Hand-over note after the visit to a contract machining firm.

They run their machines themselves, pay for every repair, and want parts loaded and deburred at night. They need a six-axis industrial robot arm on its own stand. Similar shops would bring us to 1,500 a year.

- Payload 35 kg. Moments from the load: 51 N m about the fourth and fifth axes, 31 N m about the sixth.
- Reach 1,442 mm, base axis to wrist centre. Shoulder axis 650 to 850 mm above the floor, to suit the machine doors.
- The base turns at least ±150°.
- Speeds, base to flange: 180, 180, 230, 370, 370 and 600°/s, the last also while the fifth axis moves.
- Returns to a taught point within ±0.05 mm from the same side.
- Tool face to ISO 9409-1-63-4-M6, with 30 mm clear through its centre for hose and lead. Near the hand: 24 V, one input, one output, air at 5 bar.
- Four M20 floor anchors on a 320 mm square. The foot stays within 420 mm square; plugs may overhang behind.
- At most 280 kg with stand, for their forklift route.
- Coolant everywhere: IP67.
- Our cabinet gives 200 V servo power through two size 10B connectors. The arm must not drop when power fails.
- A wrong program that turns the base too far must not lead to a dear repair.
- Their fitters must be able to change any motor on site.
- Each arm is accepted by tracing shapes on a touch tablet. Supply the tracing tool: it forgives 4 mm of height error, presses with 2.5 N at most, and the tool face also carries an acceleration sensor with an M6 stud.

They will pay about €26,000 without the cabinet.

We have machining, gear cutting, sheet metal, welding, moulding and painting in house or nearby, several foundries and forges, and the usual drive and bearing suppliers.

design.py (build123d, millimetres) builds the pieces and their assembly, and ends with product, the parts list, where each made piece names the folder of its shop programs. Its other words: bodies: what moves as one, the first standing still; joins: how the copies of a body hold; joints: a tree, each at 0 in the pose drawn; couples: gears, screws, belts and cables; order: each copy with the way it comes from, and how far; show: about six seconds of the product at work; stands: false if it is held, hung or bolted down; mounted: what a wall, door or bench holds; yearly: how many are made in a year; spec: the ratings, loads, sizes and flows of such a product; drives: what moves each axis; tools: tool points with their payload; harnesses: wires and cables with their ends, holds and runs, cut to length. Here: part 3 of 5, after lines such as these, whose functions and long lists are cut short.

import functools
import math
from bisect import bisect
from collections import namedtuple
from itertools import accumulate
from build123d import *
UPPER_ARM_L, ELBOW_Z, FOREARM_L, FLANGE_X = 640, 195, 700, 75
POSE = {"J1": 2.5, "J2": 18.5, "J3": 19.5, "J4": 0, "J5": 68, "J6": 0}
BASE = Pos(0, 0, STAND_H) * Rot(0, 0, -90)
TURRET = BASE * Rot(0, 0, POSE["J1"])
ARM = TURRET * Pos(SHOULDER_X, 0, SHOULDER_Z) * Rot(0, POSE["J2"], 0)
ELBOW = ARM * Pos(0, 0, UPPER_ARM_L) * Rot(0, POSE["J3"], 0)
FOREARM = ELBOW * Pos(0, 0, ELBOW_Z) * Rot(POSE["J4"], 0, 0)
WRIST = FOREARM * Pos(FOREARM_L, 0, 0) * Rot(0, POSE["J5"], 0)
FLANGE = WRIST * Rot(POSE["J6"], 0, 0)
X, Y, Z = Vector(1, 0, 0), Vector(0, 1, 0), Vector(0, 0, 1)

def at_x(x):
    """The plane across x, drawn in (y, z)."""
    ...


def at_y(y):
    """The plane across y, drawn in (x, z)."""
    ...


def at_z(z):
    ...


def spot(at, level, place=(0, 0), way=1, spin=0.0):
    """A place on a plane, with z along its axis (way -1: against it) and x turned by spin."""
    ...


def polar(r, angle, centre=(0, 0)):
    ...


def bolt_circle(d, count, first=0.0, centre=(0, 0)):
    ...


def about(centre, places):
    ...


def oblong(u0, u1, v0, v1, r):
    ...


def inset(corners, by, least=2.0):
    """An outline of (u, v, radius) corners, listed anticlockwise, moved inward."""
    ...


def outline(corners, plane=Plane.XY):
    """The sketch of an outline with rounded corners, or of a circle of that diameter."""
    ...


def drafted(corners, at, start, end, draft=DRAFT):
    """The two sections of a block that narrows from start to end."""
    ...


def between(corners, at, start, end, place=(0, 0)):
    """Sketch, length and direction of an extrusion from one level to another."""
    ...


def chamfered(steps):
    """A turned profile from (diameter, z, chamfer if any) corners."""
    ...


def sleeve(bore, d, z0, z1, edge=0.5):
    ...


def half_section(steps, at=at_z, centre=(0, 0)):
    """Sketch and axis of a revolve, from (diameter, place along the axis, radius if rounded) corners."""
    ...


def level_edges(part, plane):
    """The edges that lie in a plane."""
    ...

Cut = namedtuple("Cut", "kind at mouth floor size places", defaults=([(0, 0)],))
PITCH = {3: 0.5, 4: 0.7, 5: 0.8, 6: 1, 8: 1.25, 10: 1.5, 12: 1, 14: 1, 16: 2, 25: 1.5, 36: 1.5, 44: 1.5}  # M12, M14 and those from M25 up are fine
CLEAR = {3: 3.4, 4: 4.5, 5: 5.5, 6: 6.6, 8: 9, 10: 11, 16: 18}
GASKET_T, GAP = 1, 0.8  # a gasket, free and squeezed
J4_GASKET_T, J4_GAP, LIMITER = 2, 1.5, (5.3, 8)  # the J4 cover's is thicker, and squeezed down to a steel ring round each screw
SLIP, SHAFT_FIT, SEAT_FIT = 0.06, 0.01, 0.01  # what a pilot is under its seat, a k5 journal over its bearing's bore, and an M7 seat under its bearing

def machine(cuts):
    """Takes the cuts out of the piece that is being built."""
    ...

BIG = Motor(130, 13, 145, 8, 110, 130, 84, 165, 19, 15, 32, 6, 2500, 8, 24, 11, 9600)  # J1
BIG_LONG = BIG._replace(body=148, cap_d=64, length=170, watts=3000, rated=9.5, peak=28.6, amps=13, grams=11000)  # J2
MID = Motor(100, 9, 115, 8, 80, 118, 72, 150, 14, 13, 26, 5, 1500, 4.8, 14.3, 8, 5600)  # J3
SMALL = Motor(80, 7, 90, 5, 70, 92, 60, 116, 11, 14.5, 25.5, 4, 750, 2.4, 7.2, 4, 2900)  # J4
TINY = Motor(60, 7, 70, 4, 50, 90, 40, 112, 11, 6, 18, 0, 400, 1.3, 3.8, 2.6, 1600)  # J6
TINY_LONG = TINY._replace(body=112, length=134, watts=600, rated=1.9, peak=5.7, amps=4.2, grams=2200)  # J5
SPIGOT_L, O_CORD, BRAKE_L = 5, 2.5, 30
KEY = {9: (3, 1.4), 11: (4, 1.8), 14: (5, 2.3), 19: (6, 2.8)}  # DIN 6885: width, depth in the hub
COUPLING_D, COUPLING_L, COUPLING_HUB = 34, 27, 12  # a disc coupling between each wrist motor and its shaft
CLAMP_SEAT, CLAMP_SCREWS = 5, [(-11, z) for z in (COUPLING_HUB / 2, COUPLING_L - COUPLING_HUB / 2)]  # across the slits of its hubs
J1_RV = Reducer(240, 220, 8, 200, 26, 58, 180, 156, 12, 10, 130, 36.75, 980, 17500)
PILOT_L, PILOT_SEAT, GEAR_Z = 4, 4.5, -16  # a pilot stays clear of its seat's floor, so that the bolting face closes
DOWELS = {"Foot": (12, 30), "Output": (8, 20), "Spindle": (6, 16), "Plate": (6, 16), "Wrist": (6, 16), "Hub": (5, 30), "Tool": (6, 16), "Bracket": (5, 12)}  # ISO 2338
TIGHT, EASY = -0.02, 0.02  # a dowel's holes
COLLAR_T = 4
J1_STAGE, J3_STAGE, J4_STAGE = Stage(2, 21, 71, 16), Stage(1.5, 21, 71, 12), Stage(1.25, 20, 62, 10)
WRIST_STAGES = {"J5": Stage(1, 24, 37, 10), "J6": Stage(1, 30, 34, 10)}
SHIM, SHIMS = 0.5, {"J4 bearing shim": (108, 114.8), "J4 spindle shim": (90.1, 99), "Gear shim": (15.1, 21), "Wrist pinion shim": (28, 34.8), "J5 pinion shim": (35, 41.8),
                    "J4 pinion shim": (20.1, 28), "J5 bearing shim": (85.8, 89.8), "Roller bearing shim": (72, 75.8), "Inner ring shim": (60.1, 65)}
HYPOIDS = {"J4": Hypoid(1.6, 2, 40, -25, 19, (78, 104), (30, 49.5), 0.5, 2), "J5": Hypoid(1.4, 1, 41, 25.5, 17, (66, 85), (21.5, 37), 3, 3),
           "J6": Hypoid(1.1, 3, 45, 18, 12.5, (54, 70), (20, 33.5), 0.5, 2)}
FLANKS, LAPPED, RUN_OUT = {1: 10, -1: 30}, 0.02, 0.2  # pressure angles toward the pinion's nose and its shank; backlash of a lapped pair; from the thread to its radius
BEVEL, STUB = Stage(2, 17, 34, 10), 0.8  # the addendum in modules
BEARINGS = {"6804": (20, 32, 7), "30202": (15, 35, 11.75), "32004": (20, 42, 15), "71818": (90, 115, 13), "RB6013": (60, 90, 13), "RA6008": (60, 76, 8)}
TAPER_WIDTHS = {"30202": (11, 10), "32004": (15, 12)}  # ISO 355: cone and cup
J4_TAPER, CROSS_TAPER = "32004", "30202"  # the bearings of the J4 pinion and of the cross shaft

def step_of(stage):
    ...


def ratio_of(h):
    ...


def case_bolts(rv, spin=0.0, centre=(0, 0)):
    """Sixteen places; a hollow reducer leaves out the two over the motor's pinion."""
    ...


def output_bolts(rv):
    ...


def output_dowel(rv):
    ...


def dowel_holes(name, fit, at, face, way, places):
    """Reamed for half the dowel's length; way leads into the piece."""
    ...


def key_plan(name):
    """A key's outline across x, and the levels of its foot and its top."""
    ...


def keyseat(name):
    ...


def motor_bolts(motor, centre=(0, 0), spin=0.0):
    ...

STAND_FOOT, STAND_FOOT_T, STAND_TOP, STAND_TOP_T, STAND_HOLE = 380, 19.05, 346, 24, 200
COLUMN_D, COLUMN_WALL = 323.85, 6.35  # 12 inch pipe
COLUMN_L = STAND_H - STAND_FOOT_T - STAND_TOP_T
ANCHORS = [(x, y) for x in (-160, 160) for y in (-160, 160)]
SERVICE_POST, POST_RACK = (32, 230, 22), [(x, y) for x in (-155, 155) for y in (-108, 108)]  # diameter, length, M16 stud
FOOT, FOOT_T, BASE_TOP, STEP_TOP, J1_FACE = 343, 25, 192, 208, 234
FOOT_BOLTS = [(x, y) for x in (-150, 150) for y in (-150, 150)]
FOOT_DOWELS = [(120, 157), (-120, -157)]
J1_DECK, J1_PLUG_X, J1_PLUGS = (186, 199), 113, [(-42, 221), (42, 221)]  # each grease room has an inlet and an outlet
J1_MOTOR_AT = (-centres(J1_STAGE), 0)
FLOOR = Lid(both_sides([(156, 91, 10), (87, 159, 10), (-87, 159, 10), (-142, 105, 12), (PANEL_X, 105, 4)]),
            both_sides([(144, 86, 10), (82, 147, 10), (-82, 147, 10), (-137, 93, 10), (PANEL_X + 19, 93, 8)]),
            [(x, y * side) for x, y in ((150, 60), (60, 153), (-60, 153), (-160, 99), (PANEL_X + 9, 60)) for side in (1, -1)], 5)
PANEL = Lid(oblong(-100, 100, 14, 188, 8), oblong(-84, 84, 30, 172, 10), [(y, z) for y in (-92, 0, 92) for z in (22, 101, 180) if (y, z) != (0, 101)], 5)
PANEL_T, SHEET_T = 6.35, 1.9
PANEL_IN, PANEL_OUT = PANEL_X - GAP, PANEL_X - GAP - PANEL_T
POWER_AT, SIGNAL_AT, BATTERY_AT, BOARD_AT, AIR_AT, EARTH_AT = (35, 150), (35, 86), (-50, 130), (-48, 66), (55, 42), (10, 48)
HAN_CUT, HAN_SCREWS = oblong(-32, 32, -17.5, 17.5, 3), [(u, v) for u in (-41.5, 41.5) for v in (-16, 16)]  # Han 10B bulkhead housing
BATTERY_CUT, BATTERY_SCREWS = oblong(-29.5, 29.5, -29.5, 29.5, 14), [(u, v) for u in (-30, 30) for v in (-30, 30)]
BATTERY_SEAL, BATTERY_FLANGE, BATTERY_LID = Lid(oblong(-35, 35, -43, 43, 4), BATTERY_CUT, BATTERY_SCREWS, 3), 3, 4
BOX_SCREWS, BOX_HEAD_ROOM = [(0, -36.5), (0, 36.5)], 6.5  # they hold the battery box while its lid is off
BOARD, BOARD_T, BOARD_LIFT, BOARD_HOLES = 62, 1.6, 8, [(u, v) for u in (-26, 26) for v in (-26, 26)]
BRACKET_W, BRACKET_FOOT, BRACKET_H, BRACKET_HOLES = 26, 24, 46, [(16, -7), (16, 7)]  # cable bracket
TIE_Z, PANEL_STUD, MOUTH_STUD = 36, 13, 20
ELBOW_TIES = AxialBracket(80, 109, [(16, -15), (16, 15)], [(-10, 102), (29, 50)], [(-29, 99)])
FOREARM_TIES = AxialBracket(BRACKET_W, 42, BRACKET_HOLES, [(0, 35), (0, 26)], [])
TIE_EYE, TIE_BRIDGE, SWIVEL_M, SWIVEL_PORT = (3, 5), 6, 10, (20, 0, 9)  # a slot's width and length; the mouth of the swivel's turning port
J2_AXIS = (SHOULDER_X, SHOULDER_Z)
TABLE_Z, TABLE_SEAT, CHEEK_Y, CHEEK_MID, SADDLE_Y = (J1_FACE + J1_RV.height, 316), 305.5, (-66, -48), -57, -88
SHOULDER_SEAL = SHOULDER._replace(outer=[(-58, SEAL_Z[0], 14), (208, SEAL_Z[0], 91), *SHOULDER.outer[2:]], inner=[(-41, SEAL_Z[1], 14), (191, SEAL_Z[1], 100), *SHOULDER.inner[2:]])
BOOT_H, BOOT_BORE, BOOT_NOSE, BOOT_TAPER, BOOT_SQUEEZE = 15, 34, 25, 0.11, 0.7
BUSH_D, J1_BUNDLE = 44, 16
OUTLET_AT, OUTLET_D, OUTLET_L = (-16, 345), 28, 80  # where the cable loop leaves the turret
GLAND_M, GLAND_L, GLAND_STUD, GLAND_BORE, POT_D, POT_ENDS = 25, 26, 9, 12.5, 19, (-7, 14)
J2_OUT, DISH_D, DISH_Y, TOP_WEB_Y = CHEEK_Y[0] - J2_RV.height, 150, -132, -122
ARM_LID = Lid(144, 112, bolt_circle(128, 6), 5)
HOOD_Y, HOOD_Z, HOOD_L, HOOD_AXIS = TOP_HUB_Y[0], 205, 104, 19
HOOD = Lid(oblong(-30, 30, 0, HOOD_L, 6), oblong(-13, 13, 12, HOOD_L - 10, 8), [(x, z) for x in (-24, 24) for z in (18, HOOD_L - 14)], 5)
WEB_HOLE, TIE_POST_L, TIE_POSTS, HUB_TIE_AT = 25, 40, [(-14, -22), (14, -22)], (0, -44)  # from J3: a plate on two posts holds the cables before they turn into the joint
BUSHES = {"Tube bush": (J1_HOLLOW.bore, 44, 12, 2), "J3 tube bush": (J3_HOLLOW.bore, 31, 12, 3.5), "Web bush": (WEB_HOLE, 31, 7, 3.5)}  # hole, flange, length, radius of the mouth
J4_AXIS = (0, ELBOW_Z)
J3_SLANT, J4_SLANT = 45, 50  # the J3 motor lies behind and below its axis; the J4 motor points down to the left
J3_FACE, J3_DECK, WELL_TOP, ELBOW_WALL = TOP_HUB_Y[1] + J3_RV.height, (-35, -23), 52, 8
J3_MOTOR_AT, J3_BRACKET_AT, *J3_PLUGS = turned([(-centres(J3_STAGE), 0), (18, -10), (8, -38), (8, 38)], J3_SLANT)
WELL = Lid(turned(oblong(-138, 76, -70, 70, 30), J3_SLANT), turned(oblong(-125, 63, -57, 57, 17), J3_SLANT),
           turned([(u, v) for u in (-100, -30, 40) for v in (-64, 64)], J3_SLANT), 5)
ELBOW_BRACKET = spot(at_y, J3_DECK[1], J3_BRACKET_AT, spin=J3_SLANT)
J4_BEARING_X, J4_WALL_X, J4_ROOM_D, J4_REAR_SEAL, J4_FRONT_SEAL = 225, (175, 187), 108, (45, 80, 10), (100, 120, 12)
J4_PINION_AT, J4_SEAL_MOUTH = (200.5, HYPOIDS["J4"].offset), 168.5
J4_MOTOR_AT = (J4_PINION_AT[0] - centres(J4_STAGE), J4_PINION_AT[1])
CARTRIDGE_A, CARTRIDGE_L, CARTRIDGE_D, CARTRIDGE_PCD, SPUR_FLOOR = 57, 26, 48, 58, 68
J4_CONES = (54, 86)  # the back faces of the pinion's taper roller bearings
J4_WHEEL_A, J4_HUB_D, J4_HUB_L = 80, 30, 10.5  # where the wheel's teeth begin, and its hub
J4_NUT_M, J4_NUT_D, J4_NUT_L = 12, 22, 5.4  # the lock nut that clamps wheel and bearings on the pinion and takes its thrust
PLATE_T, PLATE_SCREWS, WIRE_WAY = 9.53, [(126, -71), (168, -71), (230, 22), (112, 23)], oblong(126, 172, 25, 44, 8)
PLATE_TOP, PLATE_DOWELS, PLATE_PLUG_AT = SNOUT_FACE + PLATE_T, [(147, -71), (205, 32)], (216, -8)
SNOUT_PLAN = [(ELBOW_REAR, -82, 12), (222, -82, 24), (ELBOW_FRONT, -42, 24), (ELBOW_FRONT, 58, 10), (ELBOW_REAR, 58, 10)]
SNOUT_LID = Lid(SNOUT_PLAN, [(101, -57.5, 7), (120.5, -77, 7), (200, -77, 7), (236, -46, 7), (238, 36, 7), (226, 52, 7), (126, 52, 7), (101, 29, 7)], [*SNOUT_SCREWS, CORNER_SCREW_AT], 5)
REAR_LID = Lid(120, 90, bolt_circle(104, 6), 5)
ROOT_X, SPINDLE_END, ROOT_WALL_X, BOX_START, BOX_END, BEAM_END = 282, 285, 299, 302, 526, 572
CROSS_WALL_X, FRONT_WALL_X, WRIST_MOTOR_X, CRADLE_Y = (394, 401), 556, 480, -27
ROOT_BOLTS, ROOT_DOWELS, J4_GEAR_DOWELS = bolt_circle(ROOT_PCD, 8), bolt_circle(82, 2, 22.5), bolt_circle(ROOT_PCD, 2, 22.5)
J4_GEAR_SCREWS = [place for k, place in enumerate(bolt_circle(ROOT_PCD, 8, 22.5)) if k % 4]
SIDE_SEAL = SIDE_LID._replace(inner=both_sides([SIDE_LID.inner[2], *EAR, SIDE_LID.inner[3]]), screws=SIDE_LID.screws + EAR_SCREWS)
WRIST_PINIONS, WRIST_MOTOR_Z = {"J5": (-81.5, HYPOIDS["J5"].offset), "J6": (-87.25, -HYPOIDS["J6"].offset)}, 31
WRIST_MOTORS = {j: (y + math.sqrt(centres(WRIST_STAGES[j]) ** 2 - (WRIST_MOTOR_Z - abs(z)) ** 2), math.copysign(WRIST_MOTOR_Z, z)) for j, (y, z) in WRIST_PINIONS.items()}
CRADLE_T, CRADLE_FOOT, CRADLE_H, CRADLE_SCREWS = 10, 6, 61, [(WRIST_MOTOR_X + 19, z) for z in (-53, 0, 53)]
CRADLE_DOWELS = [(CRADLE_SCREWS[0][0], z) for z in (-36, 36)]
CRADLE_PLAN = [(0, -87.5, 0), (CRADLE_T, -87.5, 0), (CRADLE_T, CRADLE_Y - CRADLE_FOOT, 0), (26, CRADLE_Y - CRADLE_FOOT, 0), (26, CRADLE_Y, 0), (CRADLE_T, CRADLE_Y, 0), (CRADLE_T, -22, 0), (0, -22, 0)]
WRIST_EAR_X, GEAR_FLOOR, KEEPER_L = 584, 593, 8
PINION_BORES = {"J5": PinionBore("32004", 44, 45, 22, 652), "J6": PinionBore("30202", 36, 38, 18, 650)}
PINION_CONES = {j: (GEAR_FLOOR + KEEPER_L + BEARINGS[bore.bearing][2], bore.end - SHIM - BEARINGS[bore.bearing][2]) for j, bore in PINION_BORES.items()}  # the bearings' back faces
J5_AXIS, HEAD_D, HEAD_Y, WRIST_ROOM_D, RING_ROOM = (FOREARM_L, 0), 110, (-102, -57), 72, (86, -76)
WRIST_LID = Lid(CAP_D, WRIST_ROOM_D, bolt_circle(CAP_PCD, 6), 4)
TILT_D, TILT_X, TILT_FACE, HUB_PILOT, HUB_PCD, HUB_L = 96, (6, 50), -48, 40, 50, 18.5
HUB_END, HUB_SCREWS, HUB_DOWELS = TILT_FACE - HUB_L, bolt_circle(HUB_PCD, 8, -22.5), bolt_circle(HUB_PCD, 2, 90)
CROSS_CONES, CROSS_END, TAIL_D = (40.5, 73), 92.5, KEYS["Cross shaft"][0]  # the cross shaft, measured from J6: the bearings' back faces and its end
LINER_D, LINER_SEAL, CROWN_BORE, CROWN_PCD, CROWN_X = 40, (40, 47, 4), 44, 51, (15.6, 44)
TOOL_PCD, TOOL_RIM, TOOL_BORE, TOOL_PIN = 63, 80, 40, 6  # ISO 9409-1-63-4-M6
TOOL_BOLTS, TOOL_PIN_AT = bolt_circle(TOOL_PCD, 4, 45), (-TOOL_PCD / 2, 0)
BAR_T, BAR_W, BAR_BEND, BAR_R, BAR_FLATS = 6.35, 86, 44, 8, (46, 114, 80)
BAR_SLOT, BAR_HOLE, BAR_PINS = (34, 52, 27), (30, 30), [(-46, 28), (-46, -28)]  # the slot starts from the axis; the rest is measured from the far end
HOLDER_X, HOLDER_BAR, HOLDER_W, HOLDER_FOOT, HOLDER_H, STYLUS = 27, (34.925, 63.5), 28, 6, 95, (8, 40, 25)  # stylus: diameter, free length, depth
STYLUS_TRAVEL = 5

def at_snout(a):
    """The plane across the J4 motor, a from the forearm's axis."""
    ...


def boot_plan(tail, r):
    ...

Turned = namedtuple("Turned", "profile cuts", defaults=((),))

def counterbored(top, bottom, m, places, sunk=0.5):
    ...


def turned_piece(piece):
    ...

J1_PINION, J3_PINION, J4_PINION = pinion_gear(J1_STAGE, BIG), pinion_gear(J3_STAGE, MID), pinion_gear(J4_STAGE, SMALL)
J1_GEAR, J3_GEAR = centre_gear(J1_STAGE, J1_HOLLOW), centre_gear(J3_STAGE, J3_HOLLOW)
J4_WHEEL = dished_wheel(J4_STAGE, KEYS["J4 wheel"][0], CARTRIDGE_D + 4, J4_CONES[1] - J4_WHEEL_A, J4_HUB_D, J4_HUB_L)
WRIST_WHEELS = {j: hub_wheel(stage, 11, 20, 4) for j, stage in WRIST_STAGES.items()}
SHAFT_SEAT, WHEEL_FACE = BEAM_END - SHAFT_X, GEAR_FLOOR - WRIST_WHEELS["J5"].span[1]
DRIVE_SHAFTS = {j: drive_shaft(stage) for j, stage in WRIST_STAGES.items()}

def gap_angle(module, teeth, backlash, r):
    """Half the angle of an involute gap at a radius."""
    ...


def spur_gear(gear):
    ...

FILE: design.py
def make_j3_centre_gear():
    return spur_gear(J3_GEAR)


def make_j4_pinion():
    return spur_gear(J4_PINION)


def make_j4_wheel():
    return spur_gear(J4_WHEEL)


def make_wrist_wheel():
    return spur_gear(WRIST_WHEELS["J6"])


def make_j5_wheel():
    return spur_gear(WRIST_WHEELS["J5"])


def make_j5_drive_shaft():
    return spur_gear(DRIVE_SHAFTS["J5"])


def make_j6_drive_shaft():
    return spur_gear(DRIVE_SHAFTS["J6"])


# A bevel gear: its turned blank, its teeth and its mate's, the angle of its first gap, and its dedendum in modules.
Bevel = namedtuple("Bevel", "blank teeth mate first dedendum")
TOE = 1 - 2 * BEVEL.width / (BEVEL.module * math.hypot(BEVEL.pinion, BEVEL.wheel))


def back_cone(teeth, mate):
    """The plane that touches the back cone; in it the teeth are those of a spur gear."""
    cone = math.atan2(teeth, mate)
    return Plane((0, 0, BEVEL.module * mate / 2 / math.cos(cone) ** 2), (math.cos(cone), 0, -math.sin(cone)), (math.sin(cone), 0, math.cos(cone)))


def spur_teeth(teeth, mate):
    return teeth * math.hypot(teeth, mate) / mate


def bevel_rim(teeth, mate):
    """The (diameter, z) corners of the blank: the tips' inner and outer end, a land, and the foot of the back cone."""
    tip, foot = (back_cone(teeth, mate).from_local_coords((BEVEL.module * (spur_teeth(teeth, mate) / 2 + high), 0)) for high in (STUB, -1.6))
    return [(round(2 * r, 2), round(z, 2)) for r, z in ((TOE * tip.X, TOE * tip.Z), (tip.X, tip.Z), (tip.X, tip.Z + 0.5), (foot.X, foot.Z + 0.5))]


def bevel_gap(gear):
    """On the back cone: the two flanks of a gap from their foot to above the tip, and its round root."""
    teeth, heel = spur_teeth(gear.teeth, gear.mate), back_cone(gear.teeth, gear.mate)
    radii = [BEVEL.module * (teeth / 2 + STUB * (0.31 * k - 1)) for k in range(8)]
    left, right = (Edge.make_spline([heel.from_local_coords(polar(r, side * gap_angle(BEVEL.module, teeth, LAPPED / 2, r))) for r in radii]) for side in (1, -1))
    return left, right, Edge.make_three_point_arc(left @ 0, heel.from_local_coords((BEVEL.module * (teeth / 2 - gear.dedendum), 0)), right @ 0)


def bevel_gear(gear):
    left, right, root = bevel_gap(gear)
    gap = Face(Wire([left, root, right, Edge.make_line(left @ 1, right @ 1)]))
    ends = [scale(gap, f, about=(0, 0, 0)) for f in (TOE - 0.08, 1.08)]
    with BuildPart() as part:
        revolve(*half_section(gear.blank.profile))
        machine(gear.blank.cuts)
        cutter = loft(ends, ruled=True, mode=Mode.PRIVATE)
        with PolarLocations(0, gear.teeth, gear.first):
            add(cutter, mode=Mode.SUBTRACT)
    return part.part


PINION_RIM, CROWN_RIM = bevel_rim(BEVEL.pinion, BEVEL.wheel), bevel_rim(BEVEL.wheel, BEVEL.pinion)
CROSS_JOURNAL, CROSS_TAIL = BEARINGS[CROSS_TAPER][0] + SHAFT_FIT, TAIL_D + SHAFT_FIT  # a stud in the shaft's own end thread draws the J6 ring on, over a key, so that no roller or tooth is loaded
CROSS = Bevel(Turned(chamfered([(0, PINION_RIM[0][1]), *PINION_RIM, (23, PINION_RIM[-1][1]), (23, CROSS_CONES[0] - SHIM), (CROSS_JOURNAL, CROSS_CONES[0] - SHIM),
                                (CROSS_JOURNAL, CROSS_CONES[1] - 0.35), (CROSS_TAIL, CROSS_CONES[1]), (CROSS_TAIL, CROSS_END, 0.5), (0, CROSS_END)]),
                     [Cut("tap", at_z, CROSS_END, CROSS_END - 10, 5), keyseat("Cross shaft")]), BEVEL.pinion, BEVEL.wheel, 0, 1.35)
CROWN = Bevel(Turned(chamfered([(LINER_SEAL[1], CROWN_X[0]), *CROWN_RIM, (CROWN_RIM[-1][0], CROWN_X[1], 0.3), (CROWN_BORE, CROWN_X[1], 0.5),
                                (CROWN_BORE, CROWN_X[0] + LINER_SEAL[2]), (LINER_SEAL[1], CROWN_X[0] + LINER_SEAL[2])]),
                     [Cut("tap", at_z, CROWN_X[1], CROWN_X[1] - 10, 4, bolt_circle(CROWN_PCD, 8, 22.5))]), BEVEL.wheel, BEVEL.pinion, 180 / BEVEL.wheel, 1.1)


def make_cross_shaft():
    return bevel_gear(CROSS)


def make_bevel_wheel():
    return bevel_gear(CROWN)


# ---------------------------------------------------------------- Plates, brackets and gaskets
# A flat piece: thickness, outline, windows, (diameter, places) of its cut holes, and what is machined afterwards.
Flat = namedtuple("Flat", "t outer windows holes cuts", defaults=((), (), ()))


def square(side, r):
    return oblong(-side / 2, side / 2, -side / 2, side / 2, r)


def gasket(lid, *holes):
    return Flat(GASKET_T, lid.outer, [lid.inner], [(CLEAR[lid.m], lid.screws), *holes])


def tie_eyes(places):
    (w, length), half = TIE_EYE, TIE_BRIDGE / 2
    return [about(place, oblong(u, u + w, -length / 2, length / 2, 1)) for place in places for u in (half, -half - w)]


TIE_PLATE = Flat(SHEET_T, oblong(-20, 20, -51, -16, 4), tie_eyes([HUB_TIE_AT]), [(CLEAR[5], TIE_POSTS)])
FOOT_PLATE = Flat(STAND_FOOT_T, square(STAND_FOOT, 12), [STAND_HOLE], [(24, ANCHORS)])
TOP_PLATE = Flat(STAND_TOP_T, square(STAND_TOP, 22), [STAND_HOLE], (), [Cut("thread", at_z, STAND_TOP_T, 0, 16, FOOT_BOLTS + POST_RACK), dowel_holes("Foot", TIGHT, at_z, STAND_TOP_T, -1, FOOT_DOWELS)])
FLOOR_PLATE = Flat(PANEL_T, FLOOR.outer, (), [(CLEAR[FLOOR.m], FLOOR.screws)])

SOCKET_SCREWS = about(POWER_AT, HAN_SCREWS) + about(SIGNAL_AT, HAN_SCREWS)
PANEL_PLATE = Flat(PANEL_T, PANEL.outer, [about(POWER_AT, HAN_CUT), about(SIGNAL_AT, HAN_CUT), about(BATTERY_AT, BATTERY_CUT)], [(CLEAR[PANEL.m], PANEL.screws)],
                   [Cut("thread", at_z, PANEL_T, 0, m, places) for m, places in ((4, SOCKET_SCREWS), (3, about(BATTERY_AT, BATTERY_SCREWS + BOX_SCREWS) + about(BOARD_AT, BOARD_HOLES)), (5, [EARTH_AT]), (14, [AIR_AT]))])
MOTOR_PLATE = Flat(PLATE_T, SNOUT_PLAN, [WIRE_WAY], [(SMALL.spigot - 3, [J4_MOTOR_AT])],
                   [Cut("gland", at_z, 0, PLATE_T + 0.5, SMALL.spigot, [J4_MOTOR_AT]), Cut("drill", at_z, 0, PLATE_T, CLEAR[5], PLATE_SCREWS),
                    Cut("thread", at_z, 0, PLATE_T, 5, motor_bolts(SMALL, J4_MOTOR_AT) + SNOUT_LID.screws),
                    Cut("ream", at_z, 0, PLATE_T + 0.5, DOWELS["Plate"][0] + EASY, PLATE_DOWELS), Cut("thread", at_z, 0, PLATE_T, 10, [PLATE_PLUG_AT]),
                    Cut("recess", at_z, PLATE_T, PLATE_T - 7.5, J4_NUT_D + 3, [J4_PINION_AT])])
BARE_BOARD = Flat(BOARD_T, square(BOARD, 0), (), [(3.2, BOARD_HOLES)])
BATTERY_GASKET = gasket(BATTERY_SEAL, (BOX_HEAD_ROOM, BOX_SCREWS))
J4_GASKET = Flat(J4_GASKET_T, SNOUT_LID.outer, [SNOUT_LID.inner], [(LIMITER[1], SNOUT_LID.screws)])


def flat_piece(flat):
    with BuildPart() as plate:
        with BuildSketch():
            add(outline(flat.outer))
            for window in flat.windows:
                add(outline(window), mode=Mode.SUBTRACT)
            for d, places in flat.holes:
                with Locations(*places):
                    Circle(d / 2, mode=Mode.SUBTRACT)
        extrude(amount=flat.t)
        machine(flat.cuts)
    return plate.part


def make_stand_foot():
    return flat_piece(FOOT_PLATE)


def make_stand_top():
    return flat_piece(TOP_PLATE)


def make_stand_column():
    with BuildPart() as column:
        with BuildSketch():
            Circle(COLUMN_D / 2)
            Circle(COLUMN_D / 2 - COLUMN_WALL, mode=Mode.SUBTRACT)
        extrude(amount=COLUMN_L)
    return column.part


def make_floor_plate():
    return flat_piece(FLOOR_PLATE)


def make_connector_panel():
    return flat_piece(PANEL_PLATE)


def make_j4_motor_plate():
    return flat_piece(MOTOR_PLATE)


def make_tie_plate():
    return flat_piece(TIE_PLATE)


def make_encoder_board():
    return flat_piece(BARE_BOARD)


def make_floor_gasket():
    return flat_piece(gasket(FLOOR))


def make_panel_gasket():
    return flat_piece(gasket(PANEL))


def make_battery_gasket():
    return flat_piece(BATTERY_GASKET)


def make_shoulder_gasket():
    return flat_piece(gasket(SHOULDER_SEAL))


def make_hood_gasket():
    return flat_piece(gasket(HOOD))


def make_arm_gasket():
    return flat_piece(gasket(ARM_LID))


def make_j3_gasket():
    return flat_piece(gasket(WELL))


def make_rear_gasket():
    return flat_piece(gasket(REAR_LID))


def make_j4_gasket():
    return flat_piece(J4_GASKET)


def make_forearm_gasket():
    return flat_piece(gasket(SIDE_SEAL))


def make_wrist_gasket():
    return flat_piece(gasket(WRIST_LID))


def boot_body():
    """The table's top is z = 0; its tail reaches the gasket."""
    with BuildPart() as boot:
        loft(drafted(boot_plan(CHEEK_Y[1], 2.5), at_z, BOOT_H, 0, 0.012), ruled=True)
        revolve(*half_section([(0, -16), (BUSH_D, -16), (BUSH_D + 0.8, -13), (BUSH_D + 1.1, 0), (0, 0)]))
    return boot.part


def boot_way():
    """The cables turn freely in it, and their plugs pass it."""
    return plain([(0, -16), (BOOT_BORE, -16), (BOOT_BORE + 1, BOOT_H - 6, 6), (BOOT_BORE + 8, BOOT_H), (0, BOOT_H)])


def make_turret_boot():
    with BuildPart() as boot:
        add(boot_body())
        add(boot_way(), mode=Mode.SUBTRACT)
    return boot.part


BRACKET_R, TIE_SLOT = 2.5, oblong(-7, 7, 22, 30, 2)  # the slot that the tie goes through


def angle_bracket(width, height, holes, slots, swivels=()):
    """The foot lies on z = 0 along +x; the upright's outer face is x = 0."""
    side = [(0, 0, BRACKET_R + SHEET_T), (BRACKET_FOOT, 0, 0), (BRACKET_FOOT, SHEET_T, 0), (SHEET_T, SHEET_T, BRACKET_R), (SHEET_T, height, 0), (0, height, 0)]
    with BuildPart() as bracket:
        extrude(*between(side, at_y, -width / 2, width / 2))
        machine([Cut("drill", at_z, SHEET_T, 0, CLEAR[5], holes), *(Cut("pocket", at_x, 0, SHEET_T, slot) for slot in slots), *(Cut("drill", at_x, 0, SHEET_T, CLEAR[SWIVEL_M], [place]) for place in swivels)])
    return bracket.part


def make_cable_bracket():
    return angle_bracket(BRACKET_W, BRACKET_H, BRACKET_HOLES, [TIE_SLOT])


def make_elbow_bracket():
    return angle_bracket(*ELBOW_TIES._replace(ties=tie_eyes(ELBOW_TIES.ties)))


def make_forearm_bracket():
    return angle_bracket(*FOREARM_TIES._replace(ties=tie_eyes(FOREARM_TIES.ties)))


CRADLE_CUTS = [Cut("seat", at_x, 0, CRADLE_T, TINY.spigot, list(WRIST_MOTORS.values())),
               Cut("tap", at_x, 0, CRADLE_T + 1.5, TINY.screw, [p for centre in WRIST_MOTORS.values() for p in motor_bolts(TINY, centre)]),
               Cut("drill", at_y, CRADLE_Y, CRADLE_Y - CRADLE_FOOT, CLEAR[5], about((-WRIST_MOTOR_X, 0), CRADLE_SCREWS)),
               Cut("ream", at_y, CRADLE_Y, CRADLE_Y - CRADLE_FOOT - 0.5, DOWELS["Bracket"][0] + EASY, about((-WRIST_MOTOR_X, 0), CRADLE_DOWELS))]


def make_motor_bracket():
    with BuildPart() as bracket:
        extrude(*between(CRADLE_PLAN, at_z, -CRADLE_H, CRADLE_H))
        machine(CRADLE_CUTS)
    return bracket.part


BAR_K = 0.43
BAR_ARC = math.radians(BAR_BEND) * (BAR_R + BAR_K * BAR_T)
BAR_END = sum(BAR_FLATS) + 2 * BAR_ARC
BAR_BLANK = Flat(BAR_T, oblong(-BAR_W / 2, BAR_END, -BAR_W / 2, BAR_W / 2, BAR_W / 2 - 1), [oblong(BAR_SLOT[0], BAR_END - BAR_SLOT[1], -BAR_SLOT[2] / 2, BAR_SLOT[2] / 2, 8)],
                 [(TOOL_BORE, [(0, 0)]), (CLEAR[6], TOOL_BOLTS), (TOOL_PIN + 0.3, [TOOL_PIN_AT]), (BAR_HOLE[1], [(BAR_END - BAR_HOLE[0], 0)]), (CLEAR[5], about((BAR_END, 0), BAR_PINS))])


def make_tool_bracket(flat=BAR_BLANK):
    """Its root lies on the flange at z = 0; two bends step it away along +x."""
    blank, place, start = flat_piece(flat), Location(), -BAR_W
    with BuildPart() as bracket:
        for k, side in enumerate((1, -1, 0)):
            end = sum(BAR_FLATS[:k + 1]) + k * BAR_ARC
            stretch = extrude(*between(2 * BAR_W, at_x, start, end + (not side)), mode=Mode.PRIVATE)
            add([place * solid for solid in (blank & stretch).solids()])
            if side:
                centre = Pos(end, 0, BAR_T / 2 + side * (BAR_R + BAR_T / 2))
                rails = [place * outline(oblong(*sorted((s * BAR_SLOT[2] / 2, s * BAR_W / 2)), 0, BAR_T, 0), at_x(end)) for s in (1, -1)]
                revolve(rails, Axis((place * centre).position, Y * -side), BAR_BEND)
                place, start = place * centre * Rot(0, -side * BAR_BEND, 0) * centre.inverse() * Pos(-BAR_ARC, 0, 0), end + BAR_ARC
    return bracket.part


HOLDER_BOLTS = [p for p in TOOL_BOLTS if p[0] > 0]
HOLDER_CUTS = [*(Cut("pocket", at_y, side * HOLDER_BAR[1] / 2, side * HOLDER_W / 2, oblong(HOLDER_X - 28, HOLDER_X + 28, HOLDER_FOOT, HOLDER_H + 10, 10)) for side in (1, -1)),
               Cut("drill", at_z, 0, HOLDER_FOOT, CLEAR[6], HOLDER_BOLTS), Cut("ream", at_z, HOLDER_H, HOLDER_H - STYLUS[2], STYLUS[0] - 0.02, [(HOLDER_X, 0)])]


def holder_blank():
    with BuildPart() as blank:
        with Locations((HOLDER_X, 0, HOLDER_H / 2)):
            Box(*HOLDER_BAR, HOLDER_H)
    return blank.part


def make_stylus_holder():
    with BuildPart() as holder:
        add(holder_blank())
        machine(HOLDER_CUTS)
    return holder.part


# ---------------------------------------------------------------- Bought parts
HEADS = {3: (5.5, 2.5), 4: (7, 3), 5: (8.5, 4), 6: (10, 5), 8: (13, 6), 10: (16, 8), 16: (24, 14)}  # ISO 4762: head, key
BUTTONS = {4: (7.6, 2.5), 5: (9.5, 3), 6: (10.5, 4), 10: (17.5, 6)}  # ISO 7380
WASHERS = {8: (8.4, 21, 4), 10: (10.5, 25, 4), 16: (17, 30, 3)}  # DIN 7349; M16: ISO 7089
END_WASHER = {BIG: (6.4, 24, 4), MID: (5.3, 19, 3), SMALL: (4.3, 15, 2.5)}


def thread(male, m, start, end, places=((0, 0),)):
    return [{"male": male, "d": m, "pitch": PITCH[m], "from": [*p, start], "to": [*p, end]} for p in places]


def plain(profile):
    return turned_piece(Turned(profile))


@functools.cache
def ring(bore, d, length):
    return plain([(bore, 0), (d, 0), (d, length), (bore, length)])


@functools.cache
def dowel(name):
    """Its middle lies on z = 0."""
    d, length = DOWELS[name]
    return up(-length / 2) * plain(chamfered([(0, 0), (d, 0, d / 10), (d, length, d / 10), (0, length)]))


def shim(name):
    return ring(*SHIMS[name], SHIM)


@functools.cache
def make_screw(standard, m, length):
    head, key = {"ISO4762": HEADS.get(m), "ISO7380": BUTTONS.get(m), "ISO4026": (m, m / 2)}[standard]
    top = {"ISO4762": [(m, 0), (head, 0), (head, 0.9 * m), (head - 0.18 * m, m)], "ISO7380": [(m, 0), (head, 0), (head, 0.08 * m), (0.9 * head, 0.22 * m), (1.25 * key, 0.55 * m)], "ISO4026": [(m, 0)]}[standard]
    with BuildPart() as screw:
        revolve(*half_section([(0, -length), (m - 1, -length), (m, 0.5 - length), *top, (0, top[-1][1])]))
        with BuildSketch(at_z(top[-1][1])):
            RegularPolygon(key / 2, 6, major_radius=False)
        extrude(amount=-m * (0.55 if standard == "ISO4762" else 0.38), mode=Mode.SUBTRACT)
    return screw.part


@functools.cache
def make_bearing(name):
    """Inner and outer ring."""
    bore, d, width = BEARINGS[name]
    if name in TAPER_WIDTHS:  # the cone with its rollers, its back face on z = 0, and the cup
        cone_w, cup_w = TAPER_WIDTHS[name]
        return (plain(chamfered([(bore, 0, 0.3), (bore + 8, 0), (bore + 8, 1), (d - 4.4, width - cup_w), (d - 9.3 + (width - cone_w) / 2, cone_w), (bore, cone_w, 0.3)])),
                plain(chamfered([(d - 4.1, width - cup_w), (d, width - cup_w, 0.3), (d, width, 0.3), (d - 9, width)])))
    race = bore + (0.32 if bore < 30 else 0.46) * (d - bore)
    return plain(chamfered([(bore, 0, 0.3), (race, 0), (race, width), (bore, width, 0.3)])), plain(chamfered([(race + 0.4, 0), (d, 0, 0.3), (d, width, 0.3), (race + 0.4, width)]))


@functools.cache
def make_lip_seal(shaft, d, width):
    t = min((d - shaft) / 7, 3)
    return plain([(shaft + 0.8, 0), (d, 0), (d, width), (d - 2 * t, width), (d - 2 * t, width / 3), (shaft + 2 * t, width / 3), (shaft + 1.5 * t, width - 0.5), (shaft, width - 0.5), (shaft, width / 2)])


@functools.cache
def make_o_ring(spigot):
    with BuildPart() as o_ring:
        Torus((spigot - 4 + O_CORD) / 2, O_CORD / 2)
    return o_ring.part


def grooved_spigot(d, way):
    """From the flange to the spigot's end, with the groove for its O-ring."""
    return [(size, way * z) for size, z in ((d - SLIP, 0), (d - SLIP, 0.85), (d - 4, 0.85), (d - 4, 4.15), (d - SLIP, 4.15), (d - SLIP, SPIGOT_L - 0.3), (d - 0.6, SPIGOT_L))]


def rotor_profile(m, play=0.0):
    """Code disc, brake disc and magnets on the shaft, from the rear to the flange."""
    shaft, rows = m.shaft + 5 + 0.1 * play, [(0, 8 - m.length - play)]
    for d, z0, z1 in ((0.7 * m.cap_d, 8 - m.length, 10 - m.length), (0.7 * m.square, 16 - m.body, 20 - m.body), (0.5 * m.square, BRAKE_L + 8 - m.body, -m.flange - 4)):
        rows += [(shaft, z0 - play)] * (len(rows) > 1) + [(d + 2 * play, z0 - play), (d + 2 * play, z1 + play), (shaft, z1 + play)]
    return rows + [(shaft, m.shoulder)]


def motor_sockets(m):
    """Mouths of the power and the encoder socket, the way out of them, and the way of their rows."""
    if m.square == TINY.square:
        return (-25.5, 0, -m.length), (-8, 0, -m.length - 3), (0, 0, -1), (0, 1, 0)
    return (-m.square / 2 - 8, 9, 18 - m.body), (-m.square / 2 - 8, -11, 18 - m.body), (0, 0, 1), (0, 1, 0)


@functools.cache
def make_motor(m):
    """Stator, brake, encoder and rotor."""
    room, (width, depth) = half_section(rotor_profile(m, 0.5) + [(0, m.shoulder)]), KEY[m.shaft]
    power, signal, _, _ = motor_sockets(m)
    with BuildPart() as stator:
        extrude(*between(square(m.square, 0.08 * m.square), at_z, 0, -m.flange))
        with BuildSketch():
            RegularPolygon(m.square / 2, 8, major_radius=False, rotation=22.5)
        extrude(amount=BRAKE_L - m.body)
        revolve(*half_section([(0, 0), *grooved_spigot(m.spigot, 1), (0, SPIGOT_L)]))
        revolve(*room, mode=Mode.SUBTRACT)
        machine([Cut("drill", at_z, 0, -m.flange, CLEAR[m.screw], motor_bolts(m))])
    with BuildPart() as brake:
        with BuildSketch(at_z(-m.body)):
            RegularPolygon(m.square / 2, 8, major_radius=False, rotation=22.5)
        extrude(amount=BRAKE_L)
        reach = 4.4 if m.square == TINY.square else 8.5
        extrude(*between(oblong(-min(reach, 7), reach, -10, 10, 1), at_z, power[2], -m.body, power[:2]))
        revolve(*room, mode=Mode.SUBTRACT)
    with BuildPart() as encoder:
        revolve(*half_section([(0, -m.length), (m.cap_d - 2, -m.length, 4), (m.cap_d, -m.body), (0, -m.body)]))
        extrude(*between(oblong(-5, 5, -7, 7, 1), at_z, signal[2], 2 - m.length if m.square == TINY.square else -m.body - 10, signal[:2]))
        if m.square > TINY.square:
            extrude(*between(oblong(signal[0], -m.cap_d / 3, signal[1] - 5, signal[1] + 5, 0), at_z, -m.body - 1, -m.body - 10))
        revolve(*room, mode=Mode.SUBTRACT)
    with BuildPart() as rotor:
        revolve(*half_section(rotor_profile(m) + [(m.shaft, m.shoulder), (m.shaft, m.tip - 0.5), (m.shaft - 1, m.tip), (0, m.tip)]))
        extrude(*between(oblong(0, m.shaft / 2 + depth - 0.2, -width / 2, width / 2, 0), at_z, max(m.shoulder + 1, m.tip - 15), m.tip - 0.6))
        machine([Cut("tap", at_z, m.tip, m.tip - 2 * m.end_screw - 2, m.end_screw)] * bool(m.end_screw))
    return stator.part, brake.part, encoder.part, rotor.part


def sleeve_d(h):
    return h.tube + 14 if h else 34


@functools.cache
def make_reducer(rv, h=None):
    """Case, output and input; the discs, rollers and bearings between them are not drawn."""
    top, race, inner, play = rv.height + PILOT_L, rv.out_d + 8, sleeve_d(h), 0.05
    with BuildPart() as case:
        revolve(*half_section([(inner + play, -SPIGOT_L), *grooved_spigot(rv.spigot, -1)[::-1], (rv.d, 0), (rv.d, rv.flange - 1), (rv.d - 2, rv.flange), (rv.spigot, rv.flange), (rv.spigot, rv.height - 4),
                               (rv.spigot - 2, rv.height - 3), (rv.out_d + play, rv.height - 3), (rv.out_d + play, 32 + play), (race + play, 32 + play), (race + play, 8 - play), (rv.out_d - 20, 8 - play), (rv.out_d - 20, 1), (inner + play, 1)]))
        machine(counterbored(rv.flange, 0, rv.screw, case_bolts(rv)))
    with BuildPart() as output:
        bore = [(h.collar + 1, top), (h.collar + 1, top - COLLAR_T), (h.tube - 0.04, top - COLLAR_T), (h.tube - 0.04, 30)] if h else [(0, top), (0, 30)]
        revolve(*half_section([(inner + play, 8), (race, 8), (race, 32), (rv.out_d, 32), (rv.out_d, rv.height), (rv.pilot - SLIP, rv.height), (rv.pilot - SLIP, top - 0.5), (rv.pilot - 1, top), *bore, (inner + play, 30)]))
        machine([Cut("spot", at_z, rv.height, rv.height - 20, rv.out_screw, output_bolts(rv)), dowel_holes("Output", TIGHT, at_z, rv.height, -1, output_dowel(rv))])
    with BuildPart() as sun:
        collar = [(inner, 1 + play), (inner + 8, 1 + play), (inner + 8, 8 - play), (inner, 8 - play), (inner, 29)]
        if h:
            revolve(*half_section([(h.tube + 3, GEAR_Z - 6), (h.pilot - 1, GEAR_Z - 6), (h.pilot - SLIP, GEAR_Z - 5.5), (h.pilot - SLIP, GEAR_Z), (h.flange, GEAR_Z), (h.flange, -6), (inner, -6), *collar, (h.tube + 3, 29)]))
            machine([Cut("thread", at_z, GEAR_Z, -6, h.screw, bolt_circle(h.pcd, 6))])
        else:
            width, depth = KEY[BIG.shaft]
            revolve(*half_section([(BIG.shaft + 0.02, -2.5), (inner, -2.5), *collar, (0, 29), (0, 16), (BIG.shaft + 0.02, 16)]))
            extrude(*between(oblong(0, BIG.shaft / 2 + depth, -width / 2, width / 2, 0), at_z, -2.5, 16), mode=Mode.SUBTRACT)
    return case.part, output.part, sun.part


# The hypoid sets come from a gear cutter, hardened and lapped in pairs; the shop has no generator for them
J4_WEB, J5_WEB, J6_BACK, J6_RECESS = 7.5, 4, -100, 6.5
J6_WEB, J6_WEB_HOLES = 5, bolt_circle(43, 6, 90)  # two are tapped for a puller that bears on the cross shaft's end, and four let the grease through


def thread_half(h, side, r):
    """From the middle of the pinion's thread to a flank, along its axis."""
    return side * (math.pi * h.module / 4 - (r - h.pinion_d / 2) * math.tan(math.radians(FLANKS[side])))


def ring_gap(h, high):
    """What the pinion's thread sweeps out of the ring, at a height over the pitch plane. The pinion comes from -x."""
    offset, drop, base = abs(h.offset), h.pinion_d / 2 - high, h.module * h.teeth / 2

    def swept(r, side, across):
        along = thread_half(h, side, math.hypot(across, drop)) + side * LAPPED / 2 - base / ratio_of(h) * math.atan2(across, drop) - h.thread[1]
        return math.degrees(math.pi - math.asin((offset + across) / r) - (along + math.sqrt(r ** 2 - (offset + across) ** 2)) / base)

    radii = [h.band[0] / 2 - 0.3 + (h.band[1] - h.band[0] + 1.2) * k / 10 for k in range(6)]
    flanks = [[Vector(*polar(r, math.copysign(1, h.offset) * pick(swept(r, side, h.pinion_d * k / 100) for k in range(-30, 31))), high) for r in radii] for side, pick in ((1, min), (-1, max))]
    return Face(Wire([Edge.make_spline(flanks[0]), Edge.make_line(flanks[0][-1], flanks[1][-1]), Edge.make_spline(flanks[1][::-1]), Edge.make_line(flanks[1][0], flanks[0][0])]))


def hypoid_ring(h, pitch_z, hub, cuts, turn=0.0):
    """Its back lies on z = 0; hub: its profile from the foot of the teeth inward and round to the rim."""
    with BuildPart() as gear:
        revolve(*half_section(chamfered([*hub, (h.band[1], pitch_z + h.module), (h.band[0], pitch_z + h.module)])))
        machine(cuts)
        gap = loft([up(pitch_z) * ring_gap(h, k * h.module) for k in (-1.2, 0, 1.1)], mode=Mode.PRIVATE)
        with PolarLocations(0, h.teeth, turn):
            add(gap, mode=Mode.SUBTRACT)
    return gear.part


def make_j4_ring_gear():
    h, mirrored = HYPOIDS["J4"], lambda places: [(u, -v) for u, v in places]
    return hypoid_ring(h, J4_BEARING_X - J4_PINION_AT[0] - h.pinion_d / 2, [(h.band[0], J4_WEB), (52, J4_WEB), (52, 0, 0.5), (100, 0), (100, 1), (h.band[1], 1)],
                       [Cut("drill", at_z, 0, J4_WEB, CLEAR[6], mirrored(ROOT_BOLTS + J4_GEAR_SCREWS)), Cut("drill", at_z, 0, J4_WEB, DOWELS["Spindle"][0] + EASY, mirrored(J4_GEAR_DOWELS))], J4_SLANT - 180)


def make_j5_ring_gear():
    h = HYPOIDS["J5"]
    return hypoid_ring(h, HUB_END - WRIST_PINIONS["J5"][0] - h.pinion_d / 2, [(h.band[0], J5_WEB), (HUB_PILOT, J5_WEB), (HUB_PILOT, 0, 0.4), (71, 0), (71, 0.7), (h.band[1], 0.7)],
                       [Cut("drill", at_z, 0, J5_WEB, CLEAR[5], HUB_SCREWS), Cut("drill", at_z, 0, J5_WEB, DOWELS["Hub"][0] + EASY, HUB_DOWELS)])


def make_j6_ring_gear():
    h, top, (width, depth), pullers = HYPOIDS["J6"], -CROSS_CONES[1] - SHIM - J6_BACK, KEY[TAIL_D], J6_WEB_HOLES[::3]
    return hypoid_ring(h, WRIST_PINIONS["J6"][0] - h.pinion_d / 2 - J6_BACK, [(h.band[0], J6_WEB), (32, J6_WEB), (26, top), (TAIL_D, top, 0.4), (TAIL_D, J6_RECESS), (20, J6_RECESS), (20, 0), (h.band[1], 0, 0.5)],
                       [Cut("pocket", at_z, top, J6_RECESS, oblong(0, TAIL_D / 2 + depth, -width / 2, width / 2, 0)),
                        Cut("thread", at_z, 0, J6_WEB, 6, pullers), Cut("drill", at_z, 0, J6_WEB, 8, [p for p in J6_WEB_HOLES if p not in pullers])])


def hypoid_pinion(h, end, rows, shank):
    """The ring's axis crosses z = 0, and the shaft lies toward -z. rows: (diameter, up to z) from its end; shank: the diameter behind the head."""
    lead, start = math.pi * h.module * h.starts, -h.thread[1]
    root, tip = h.pinion_d / 2 - 1.2 * h.module, h.pinion_d / 2 + h.module
    with BuildPart() as head:
        revolve(*half_section(chamfered([(0, start), (2 * tip, start), (2 * tip, -h.thread[0], h.nose), (0, -h.thread[0])])))
        with BuildSketch(Plane.XZ):
            Polygon(*((r, thread_half(h, side, r) + math.pi * h.module * (side < 0)) for side in (1, -1) for r in (root, tip + 0.2)[::side]), align=None)
        groove = sweep(path=Edge.make_helix(lead, lead, tip, lefthand=h.offset > 0), is_frenet=True, mode=Mode.PRIVATE)
        with Locations(*[(0, 0, start + k * math.pi * h.module) for k in range(-h.starts - 1, 5)]):
            add(groove, mode=Mode.SUBTRACT)
    steps, neck = [(0, end), (rows[0][0], end, 0.4), rows[0]], start - RUN_OUT - h.relief
    for d, z in [*rows[1:], (shank, neck), (2 * root - 0.1, start)]:
        steps += [(d, steps[-1][1]), (d, z)]
    with BuildPart() as pinion:
        revolve(*half_section(chamfered([*steps, (0, start)])))
        fillet(min(level_edges(pinion, at_z(neck)), key=lambda e: e.length), h.relief)
        add(head.part)
    return pinion.part


J4_TAIL, WRIST_TAIL = SHIM - J4_CONES[1] - J4_HUB_L, WHEEL_FACE + SHIM - FOREARM_L  # where the wheels' seats end
J4_PINION_END = J4_TAIL - J4_NUT_L - 1


def make_j4_hypoid_pinion():
    with BuildPart() as pinion:
        add(hypoid_pinion(HYPOIDS["J4"], J4_PINION_END, [(J4_NUT_M, J4_TAIL), (J4_WHEEL.keyed, SHIM - J4_CONES[1]), (BEARINGS[J4_TAPER][0] + SHAFT_FIT, SHIM - J4_CONES[0])], 25))
        machine([keyseat("J4 wheel")])
    return pinion.part


def make_wrist_pinion(j):
    h, bearing, seat, (rear, front) = HYPOIDS[j], PINION_BORES[j].bearing, WRIST_WHEELS[j].keyed, (x - FOREARM_L for x in PINION_CONES[j])
    bore, (width, depth), shoulder = BEARINGS[bearing][0], KEY[seat], GEAR_FLOOR - FOREARM_L
    with BuildPart() as pinion:
        add(hypoid_pinion(h, WRIST_TAIL, [(seat, shoulder), (bore + SHAFT_FIT, rear), (bore + 5, front), (bore + SHAFT_FIT, front + TAPER_WIDTHS[bearing][0])], bore - 0.2))
        extrude(*between(oblong(0, seat / 2 + depth - 0.2, -width / 2, width / 2, 0), at_z, WRIST_TAIL + 0.6, shoulder - 0.6))
        machine([Cut("tap", at_z, WRIST_TAIL, WRIST_TAIL + 10, 4)])
    return pinion.part


def make_key(name):
    plan, foot, top = key_plan(name)
    with BuildPart() as key:
        extrude(*between(plan, at_x, foot, top))
    return key.part


def make_lock_nut():
    with BuildPart() as nut:
        revolve(*half_section(sleeve(J4_NUT_M, J4_NUT_D, 0, J4_NUT_L)))
        with PolarLocations(J4_NUT_D / 2, 4):
            Box(4, 3, 2 * J4_NUT_L, mode=Mode.SUBTRACT)
    return nut.part


def make_thin_nut():
    with BuildPart() as nut:
        with BuildSketch():
            RegularPolygon(8, 6, major_radius=False)
            Circle(SWIVEL_M / 2, mode=Mode.SUBTRACT)
        extrude(amount=5)
    return nut.part


def make_coupling():
    """Two clamping hubs and the steel disc that flexes between them."""
    (width, depth), far = KEY[TINY.shaft], COUPLING_L - COUPLING_HUB
    with BuildPart() as coupling:
        for d, z0, z1 in ((COUPLING_D, 0, COUPLING_HUB), (COUPLING_D - 6, COUPLING_HUB - 1, far + 1), (COUPLING_D, far, COUPLING_L)):
            revolve(*half_section(sleeve(TINY.shaft, d, z0, z1)))
        extrude(*between(oblong(0, TINY.shaft / 2 + depth, -width / 2, width / 2, 0), at_z, 0, COUPLING_L), mode=Mode.SUBTRACT)
        extrude(*between(oblong(-COUPLING_D, 0, -0.5, 0.5, 0), at_z, 0, COUPLING_HUB), mode=Mode.SUBTRACT)
        extrude(*between(oblong(-COUPLING_D, 0, -0.5, 0.5, 0), at_z, far, COUPLING_L), mode=Mode.SUBTRACT)
        machine([Cut(kind, at_y, mouth, floor, d, CLAMP_SCREWS) for kind, mouth, floor, d in (("spot", COUPLING_D / 2, CLAMP_SEAT, 6), ("drill", CLAMP_SEAT, 0, CLEAR[3]), ("thread", 0, -COUPLING_D / 2, 3))])
    return coupling.part


def make_stylus():
    """Barrel and sprung tip; the holder's end is z = 0."""
    d, free, depth = STYLUS
    return (plain(chamfered([(0, -depth), (d, -depth, 0.5), (d, free - 12, 1), (4.04, free - 12), (4.04, 13), (6.1, 13), (6.1, 10 - STYLUS_TRAVEL), (0, 10 - STYLUS_TRAVEL)])),
            plain([(0, 10), (6, 10), (6, 13), (4, 13), (4, free - 4), (2, free), (0, free)]))


def make_fitting(m, stud, flats, nose_d, nose, bore, open_bore=True):
    """A gland, socket or coupling that is screwed into a wall at z = 0."""
    with BuildPart() as fitting:
        with BuildSketch():
            RegularPolygon(flats / 2, 6, major_radius=False)
        extrude(amount=5)
        revolve(*half_section([(0, -stud), (m - 1, -stud), (m, 0.5 - stud), (m, 1), (nose_d - 2, 1), (nose_d - 2, 7), (nose_d, 7), (nose_d, nose, 2), (0, nose)]))
        machine([Cut("drill", at_z, nose, -stud if open_bore else 6, bore)])
    return fitting.part


def make_gland():
    """The resin's chamber reaches from its stud into its nose, where the jacket's seal lies too."""
    with BuildPart() as gland:
        add(make_fitting(GLAND_M, GLAND_STUD, 29, 28, GLAND_L, GLAND_BORE))
        machine([Cut("spot", at_z, -GLAND_STUD, POT_ENDS[0], POT_D - 2), Cut("spot", at_z, *POT_ENDS, POT_D)])
    return gland.part


def make_potting():
    """The resin round the bundle; that between its wires is not drawn"""
    return up(POT_ENDS[0]) * ring(GLAND_BORE, POT_D, POT_ENDS[1] - POT_ENDS[0])


def make_swivel():
    """A bulkhead elbow in a wall at z = 0; its port along +x turns with the hose."""
    reach, _, high = SWIVEL_PORT
    with BuildPart() as swivel:
        with BuildSketch():
            RegularPolygon(7, 6, major_radius=False)
        extrude(amount=3)
        revolve(*half_section([(0, -PANEL_STUD), (SWIVEL_M, -PANEL_STUD), (SWIVEL_M, 1), (13, 1), (13, high + 7, 2), (0, high + 7)]))
        extrude(*between(10, at_x, 0, reach, (0, high)))
        machine([Cut("spot", at_z, -PANEL_STUD, high + 3, 4), Cut("spot", at_x, reach, 6, 4, [(0, high)]), Cut("drill", at_x, reach, 0, 2.5, [(0, high)])])
    return swivel.part


@functools.cache
def make_bush(name):
    """It guards the cables at a hole's mouth, which lies on z = 0."""
    hole, flange, length, radius = BUSHES[name]
    return plain([(hole - 3, -radius - 1, radius), (flange, -radius - 1), (flange, 0), (hole, 0), (hole, length), (hole - 3, length, 1)])


def make_buffer(size, bolt):
    (d, high), m = size, bolt[0]
    bore = HEADS[m][0] - 0.04 * m
    return plain([(0, m), (bore, m), (bore, 0), (d, 0), (d, high, m / 4), (0, high)])


def make_socket():
    """Bulkhead housing and contact insert."""
    with BuildPart() as housing:
        extrude(*between(oblong(-46.5, 46.5, -21.5, 21.5, 4), at_z, 0, 4))
        extrude(*between(oblong(-36.5, 36.5, -21.5, 21.5, 4), at_z, 0, 28))
        for x in (-22, 22):
            extrude(*between(5, at_y, -25, 25, (x, 18)))
        extrude(*between(inset(HAN_CUT, 0.5), at_z, 0, 28), mode=Mode.SUBTRACT)
        machine([Cut("drill", at_z, 4, 0, CLEAR[4], HAN_SCREWS)])
    with BuildPart() as insert:
        extrude(*between(inset(HAN_CUT, 0.5), at_z, -INSERT_REAR, 24))
        machine([Cut("spot", at_z, 24, 14, 2.5, [(6 * (i - 3), 4.5 * (k - 2.5)) for i in range(7) for k in range(6)])])
    return housing.part, insert.part


INSERT_REAR, BATTERY_DEEP, CELLS = 13, 50, [(u, v) for u in (-13.6, 13.6) for v in (-13.6, 13.6)]


def make_battery_box():
    """Box and lid, for four IEC R14 cells."""
    parts = []
    for z0, z1 in ((0, BATTERY_FLANGE), (BATTERY_FLANGE + GAP, BATTERY_FLANGE + GAP + BATTERY_LID)):
        with BuildPart() as part:
            extrude(*between(BATTERY_SEAL.outer, at_z, z0, z1))
            if not z0:
                extrude(*between(inset(BATTERY_CUT, 0.5), at_z, 0, -BATTERY_DEEP))
                machine([Cut("spot", at_z, BATTERY_FLANGE, 3.5 - BATTERY_DEEP, 26.4, CELLS)])
            machine([Cut("drill", at_z, z1, z0, CLEAR[3], BATTERY_SCREWS), Cut("drill", at_z, z1, z0, BOX_HEAD_ROOM if z0 else CLEAR[3], BOX_SCREWS)])
        parts.append(part.part)
    return parts

def make_spacer(m, length):
    with BuildPart() as spacer:
        with BuildSketch():
            RegularPolygon({3: 5.5, 5: 8}[m] / 2, 6, major_radius=False)
        extrude(amount=length)
        extrude(*between(m, at_z, 0, -m - 1))
        machine([Cut("spot", at_z, length, length - 2 * m, m)])
    return spacer.part


# ---------------------------------------------------------------- Where things sit
def toward(a, b):
    return math.degrees(math.atan2(b[1] - a[1], b[0] - a[0]))


def meshing(wheel, pinion, stage):
    """The turn of a wheel that shows a gap to its pinion."""
    return toward(wheel, pinion) + 180 / stage.wheel


CROSS_SPIN = POSE["J6"] * step_of(BEVEL)
PINION_SPINS = {"J4": -POSE["J4"] * ratio_of(HYPOIDS["J4"]), "J5": POSE["J5"] * ratio_of(HYPOIDS["J5"]), "J6": 180 - (POSE["J5"] + CROSS_SPIN) * ratio_of(HYPOIDS["J6"])}


def following(joint, wheel, pinion, stage):
    """The turn of the motor's pinion that meshes with the wheel on a hypoid pinion."""
    return toward(pinion, wheel) - (PINION_SPINS[joint] - meshing(wheel, pinion, stage)) % (360 / stage.wheel) * step_of(stage)


# Each motor: its size, link, plane, flange level, place, the shaft's way, the turn of its case and of its rotor.
Mount = namedtuple("Mount", "motor frame at level place way spin rotor")
MOUNTS = {"J1": Mount(BIG, BASE, at_z, J1_DECK[0], J1_MOTOR_AT, 1, 0, 0),
          "J2": Mount(BIG_LONG, TURRET, at_y, CHEEK_Y[1], J2_AXIS, -1, 0, 0),
          "J3": Mount(MID, ELBOW, at_y, J3_DECK[1], J3_MOTOR_AT, -1, J3_SLANT + 180, J3_SLANT),
          "J4": Mount(SMALL, ELBOW, at_snout, PLATE_TOP, J4_MOTOR_AT, -1, -90, following("J4", J4_PINION_AT, J4_MOTOR_AT, J4_STAGE)),
          **{j: Mount(m, FOREARM, at_x, WRIST_MOTOR_X, WRIST_MOTORS[j], 1, 180, following(j, WRIST_PINIONS[j], WRIST_MOTORS[j], WRIST_STAGES[j])) for j, m in (("J5", TINY_LONG), ("J6", TINY))}}


def on_motor(joint, z=0.0):
    m = MOUNTS[joint]
    return m.frame * spot(m.at, m.level, m.place, m.way, m.spin) * Pos(0, 0, z)


def on_rotor(joint, z=0.0):
    m = MOUNTS[joint]
    return m.frame * spot(m.at, m.level, m.place, m.way, m.rotor) * Pos(0, 0, z)


def up(z):
    return Pos(0, 0, z)


def down(z):
    """At z, upside down."""
    return spot(at_z, z, way=-1)


J1_CASE, J1_OUTPUT, J1_INPUT = BASE * spot(at_z, J1_FACE, spin=180), TURRET * up(J1_FACE), BASE * spot(at_z, J1_FACE, spin=meshing((0, 0), J1_MOTOR_AT, J1_STAGE))
J2_CASE, J2_OUTPUT = TURRET * spot(at_y, CHEEK_Y[0], J2_AXIS, -1), ARM * spot(at_y, CHEEK_Y[0], way=-1)
J3_CASE, J3_OUTPUT = ELBOW * spot(at_y, J3_FACE, way=-1, spin=J3_SLANT + 180), ARM * spot(at_y, J3_FACE, (0, UPPER_ARM_L), -1)
J3_INPUT = ELBOW * spot(at_y, J3_FACE, way=-1, spin=meshing((0, 0), J3_MOTOR_AT, J3_STAGE))
HEAD = ELBOW * spot(at_x, 0, J4_AXIS)  # along J4, on the elbow
ROLL = FOREARM * spot(at_x, 0)  # along J4, on the forearm
J4_SHAFT = ELBOW * spot(at_snout, 0, J4_PINION_AT, spin=PINION_SPINS["J4"])
WIDE_TUBES = [J1_OUTPUT * up(J1_RV.height + PILOT_L), ROLL * up(SPINDLE_END)]
J4_CARTRIDGE = ELBOW * spot(at_snout, CARTRIDGE_A, J4_PINION_AT)
WRIST_SHAFTS = [FOREARM * spot(at_x, 0, p, spin=PINION_SPINS[j]) for j, p in WRIST_PINIONS.items()]
KNUCKLE = FOREARM * spot(at_y, 0, J5_AXIS)  # along J5, on the forearm
TILT = WRIST * spot(at_y, 0)  # along J5, on the tilting housing
NOSE, SPIN = WRIST * spot(at_x, 0), FLANGE * spot(at_x, 0)  # along J6, on the tilting housing and on the flange
TOOL = SPIN * up(FLANGE_X)
CROSS_PLACE = TILT * Rot(0, 0, CROSS_SPIN) * down(0)
STYLUS_PLACE = TOOL * Pos(HOLDER_X, 0, BAR_T + HOLDER_H)
OUTLET_PLACE = TURRET * spot(at_y, CHEEK_Y[1], OUTLET_AT, -1)
HOOD_PLACE = ARM * spot(at_y, HOOD_Y - GAP, (0, HOOD_Z), -1)
GLANDS = [OUTLET_PLACE * up(OUTLET_L), HOOD_PLACE * spot(at_y, 0, (0, HOOD_AXIS), -1)]
HUB_WEB = ARM * spot(at_y, TOP_WEB_Y, (0, UPPER_ARM_L), -1)
SWIVEL_PLACE = ELBOW * ELBOW_BRACKET * spot(at_x, 0, *ELBOW_TIES.swivels, -1, -90)
BOARD_PLACE = BASE * spot(at_x, PANEL_IN + BOARD_LIFT, BOARD_AT)
BATTERY_PLACE = BASE * spot(at_x, PANEL_OUT - GAP, BATTERY_AT, -1)
SQUEEZE = (GASKET_T - GAP) / 2
J4_BEARINGS = [J4_SHAFT * up(J4_CONES[0]), J4_SHAFT * down(J4_CONES[1])]
MAIN_BEARINGS = [ROLL * up(J4_BEARING_X + k * BEARINGS["71818"][2]) for k in (1, 0)]
SHAFT_BEARINGS = [on_rotor(j, BEAM_END - BEARINGS["6804"][2] - WRIST_MOTOR_X) for j in WRIST_MOTORS]
PINION_BEARINGS = {j: [shaft * down(rear), shaft * up(front)] for shaft, (j, (rear, front)) in zip(WRIST_SHAFTS, PINION_CONES.items())}
CROSS_BEARINGS = [CROSS_PLACE * up(CROSS_CONES[0]), CROSS_PLACE * down(CROSS_CONES[1])]
J5_BEARING, J6_BEARING = KNUCKLE * up(HUB_END), NOSE * up(CROWN_X[1])
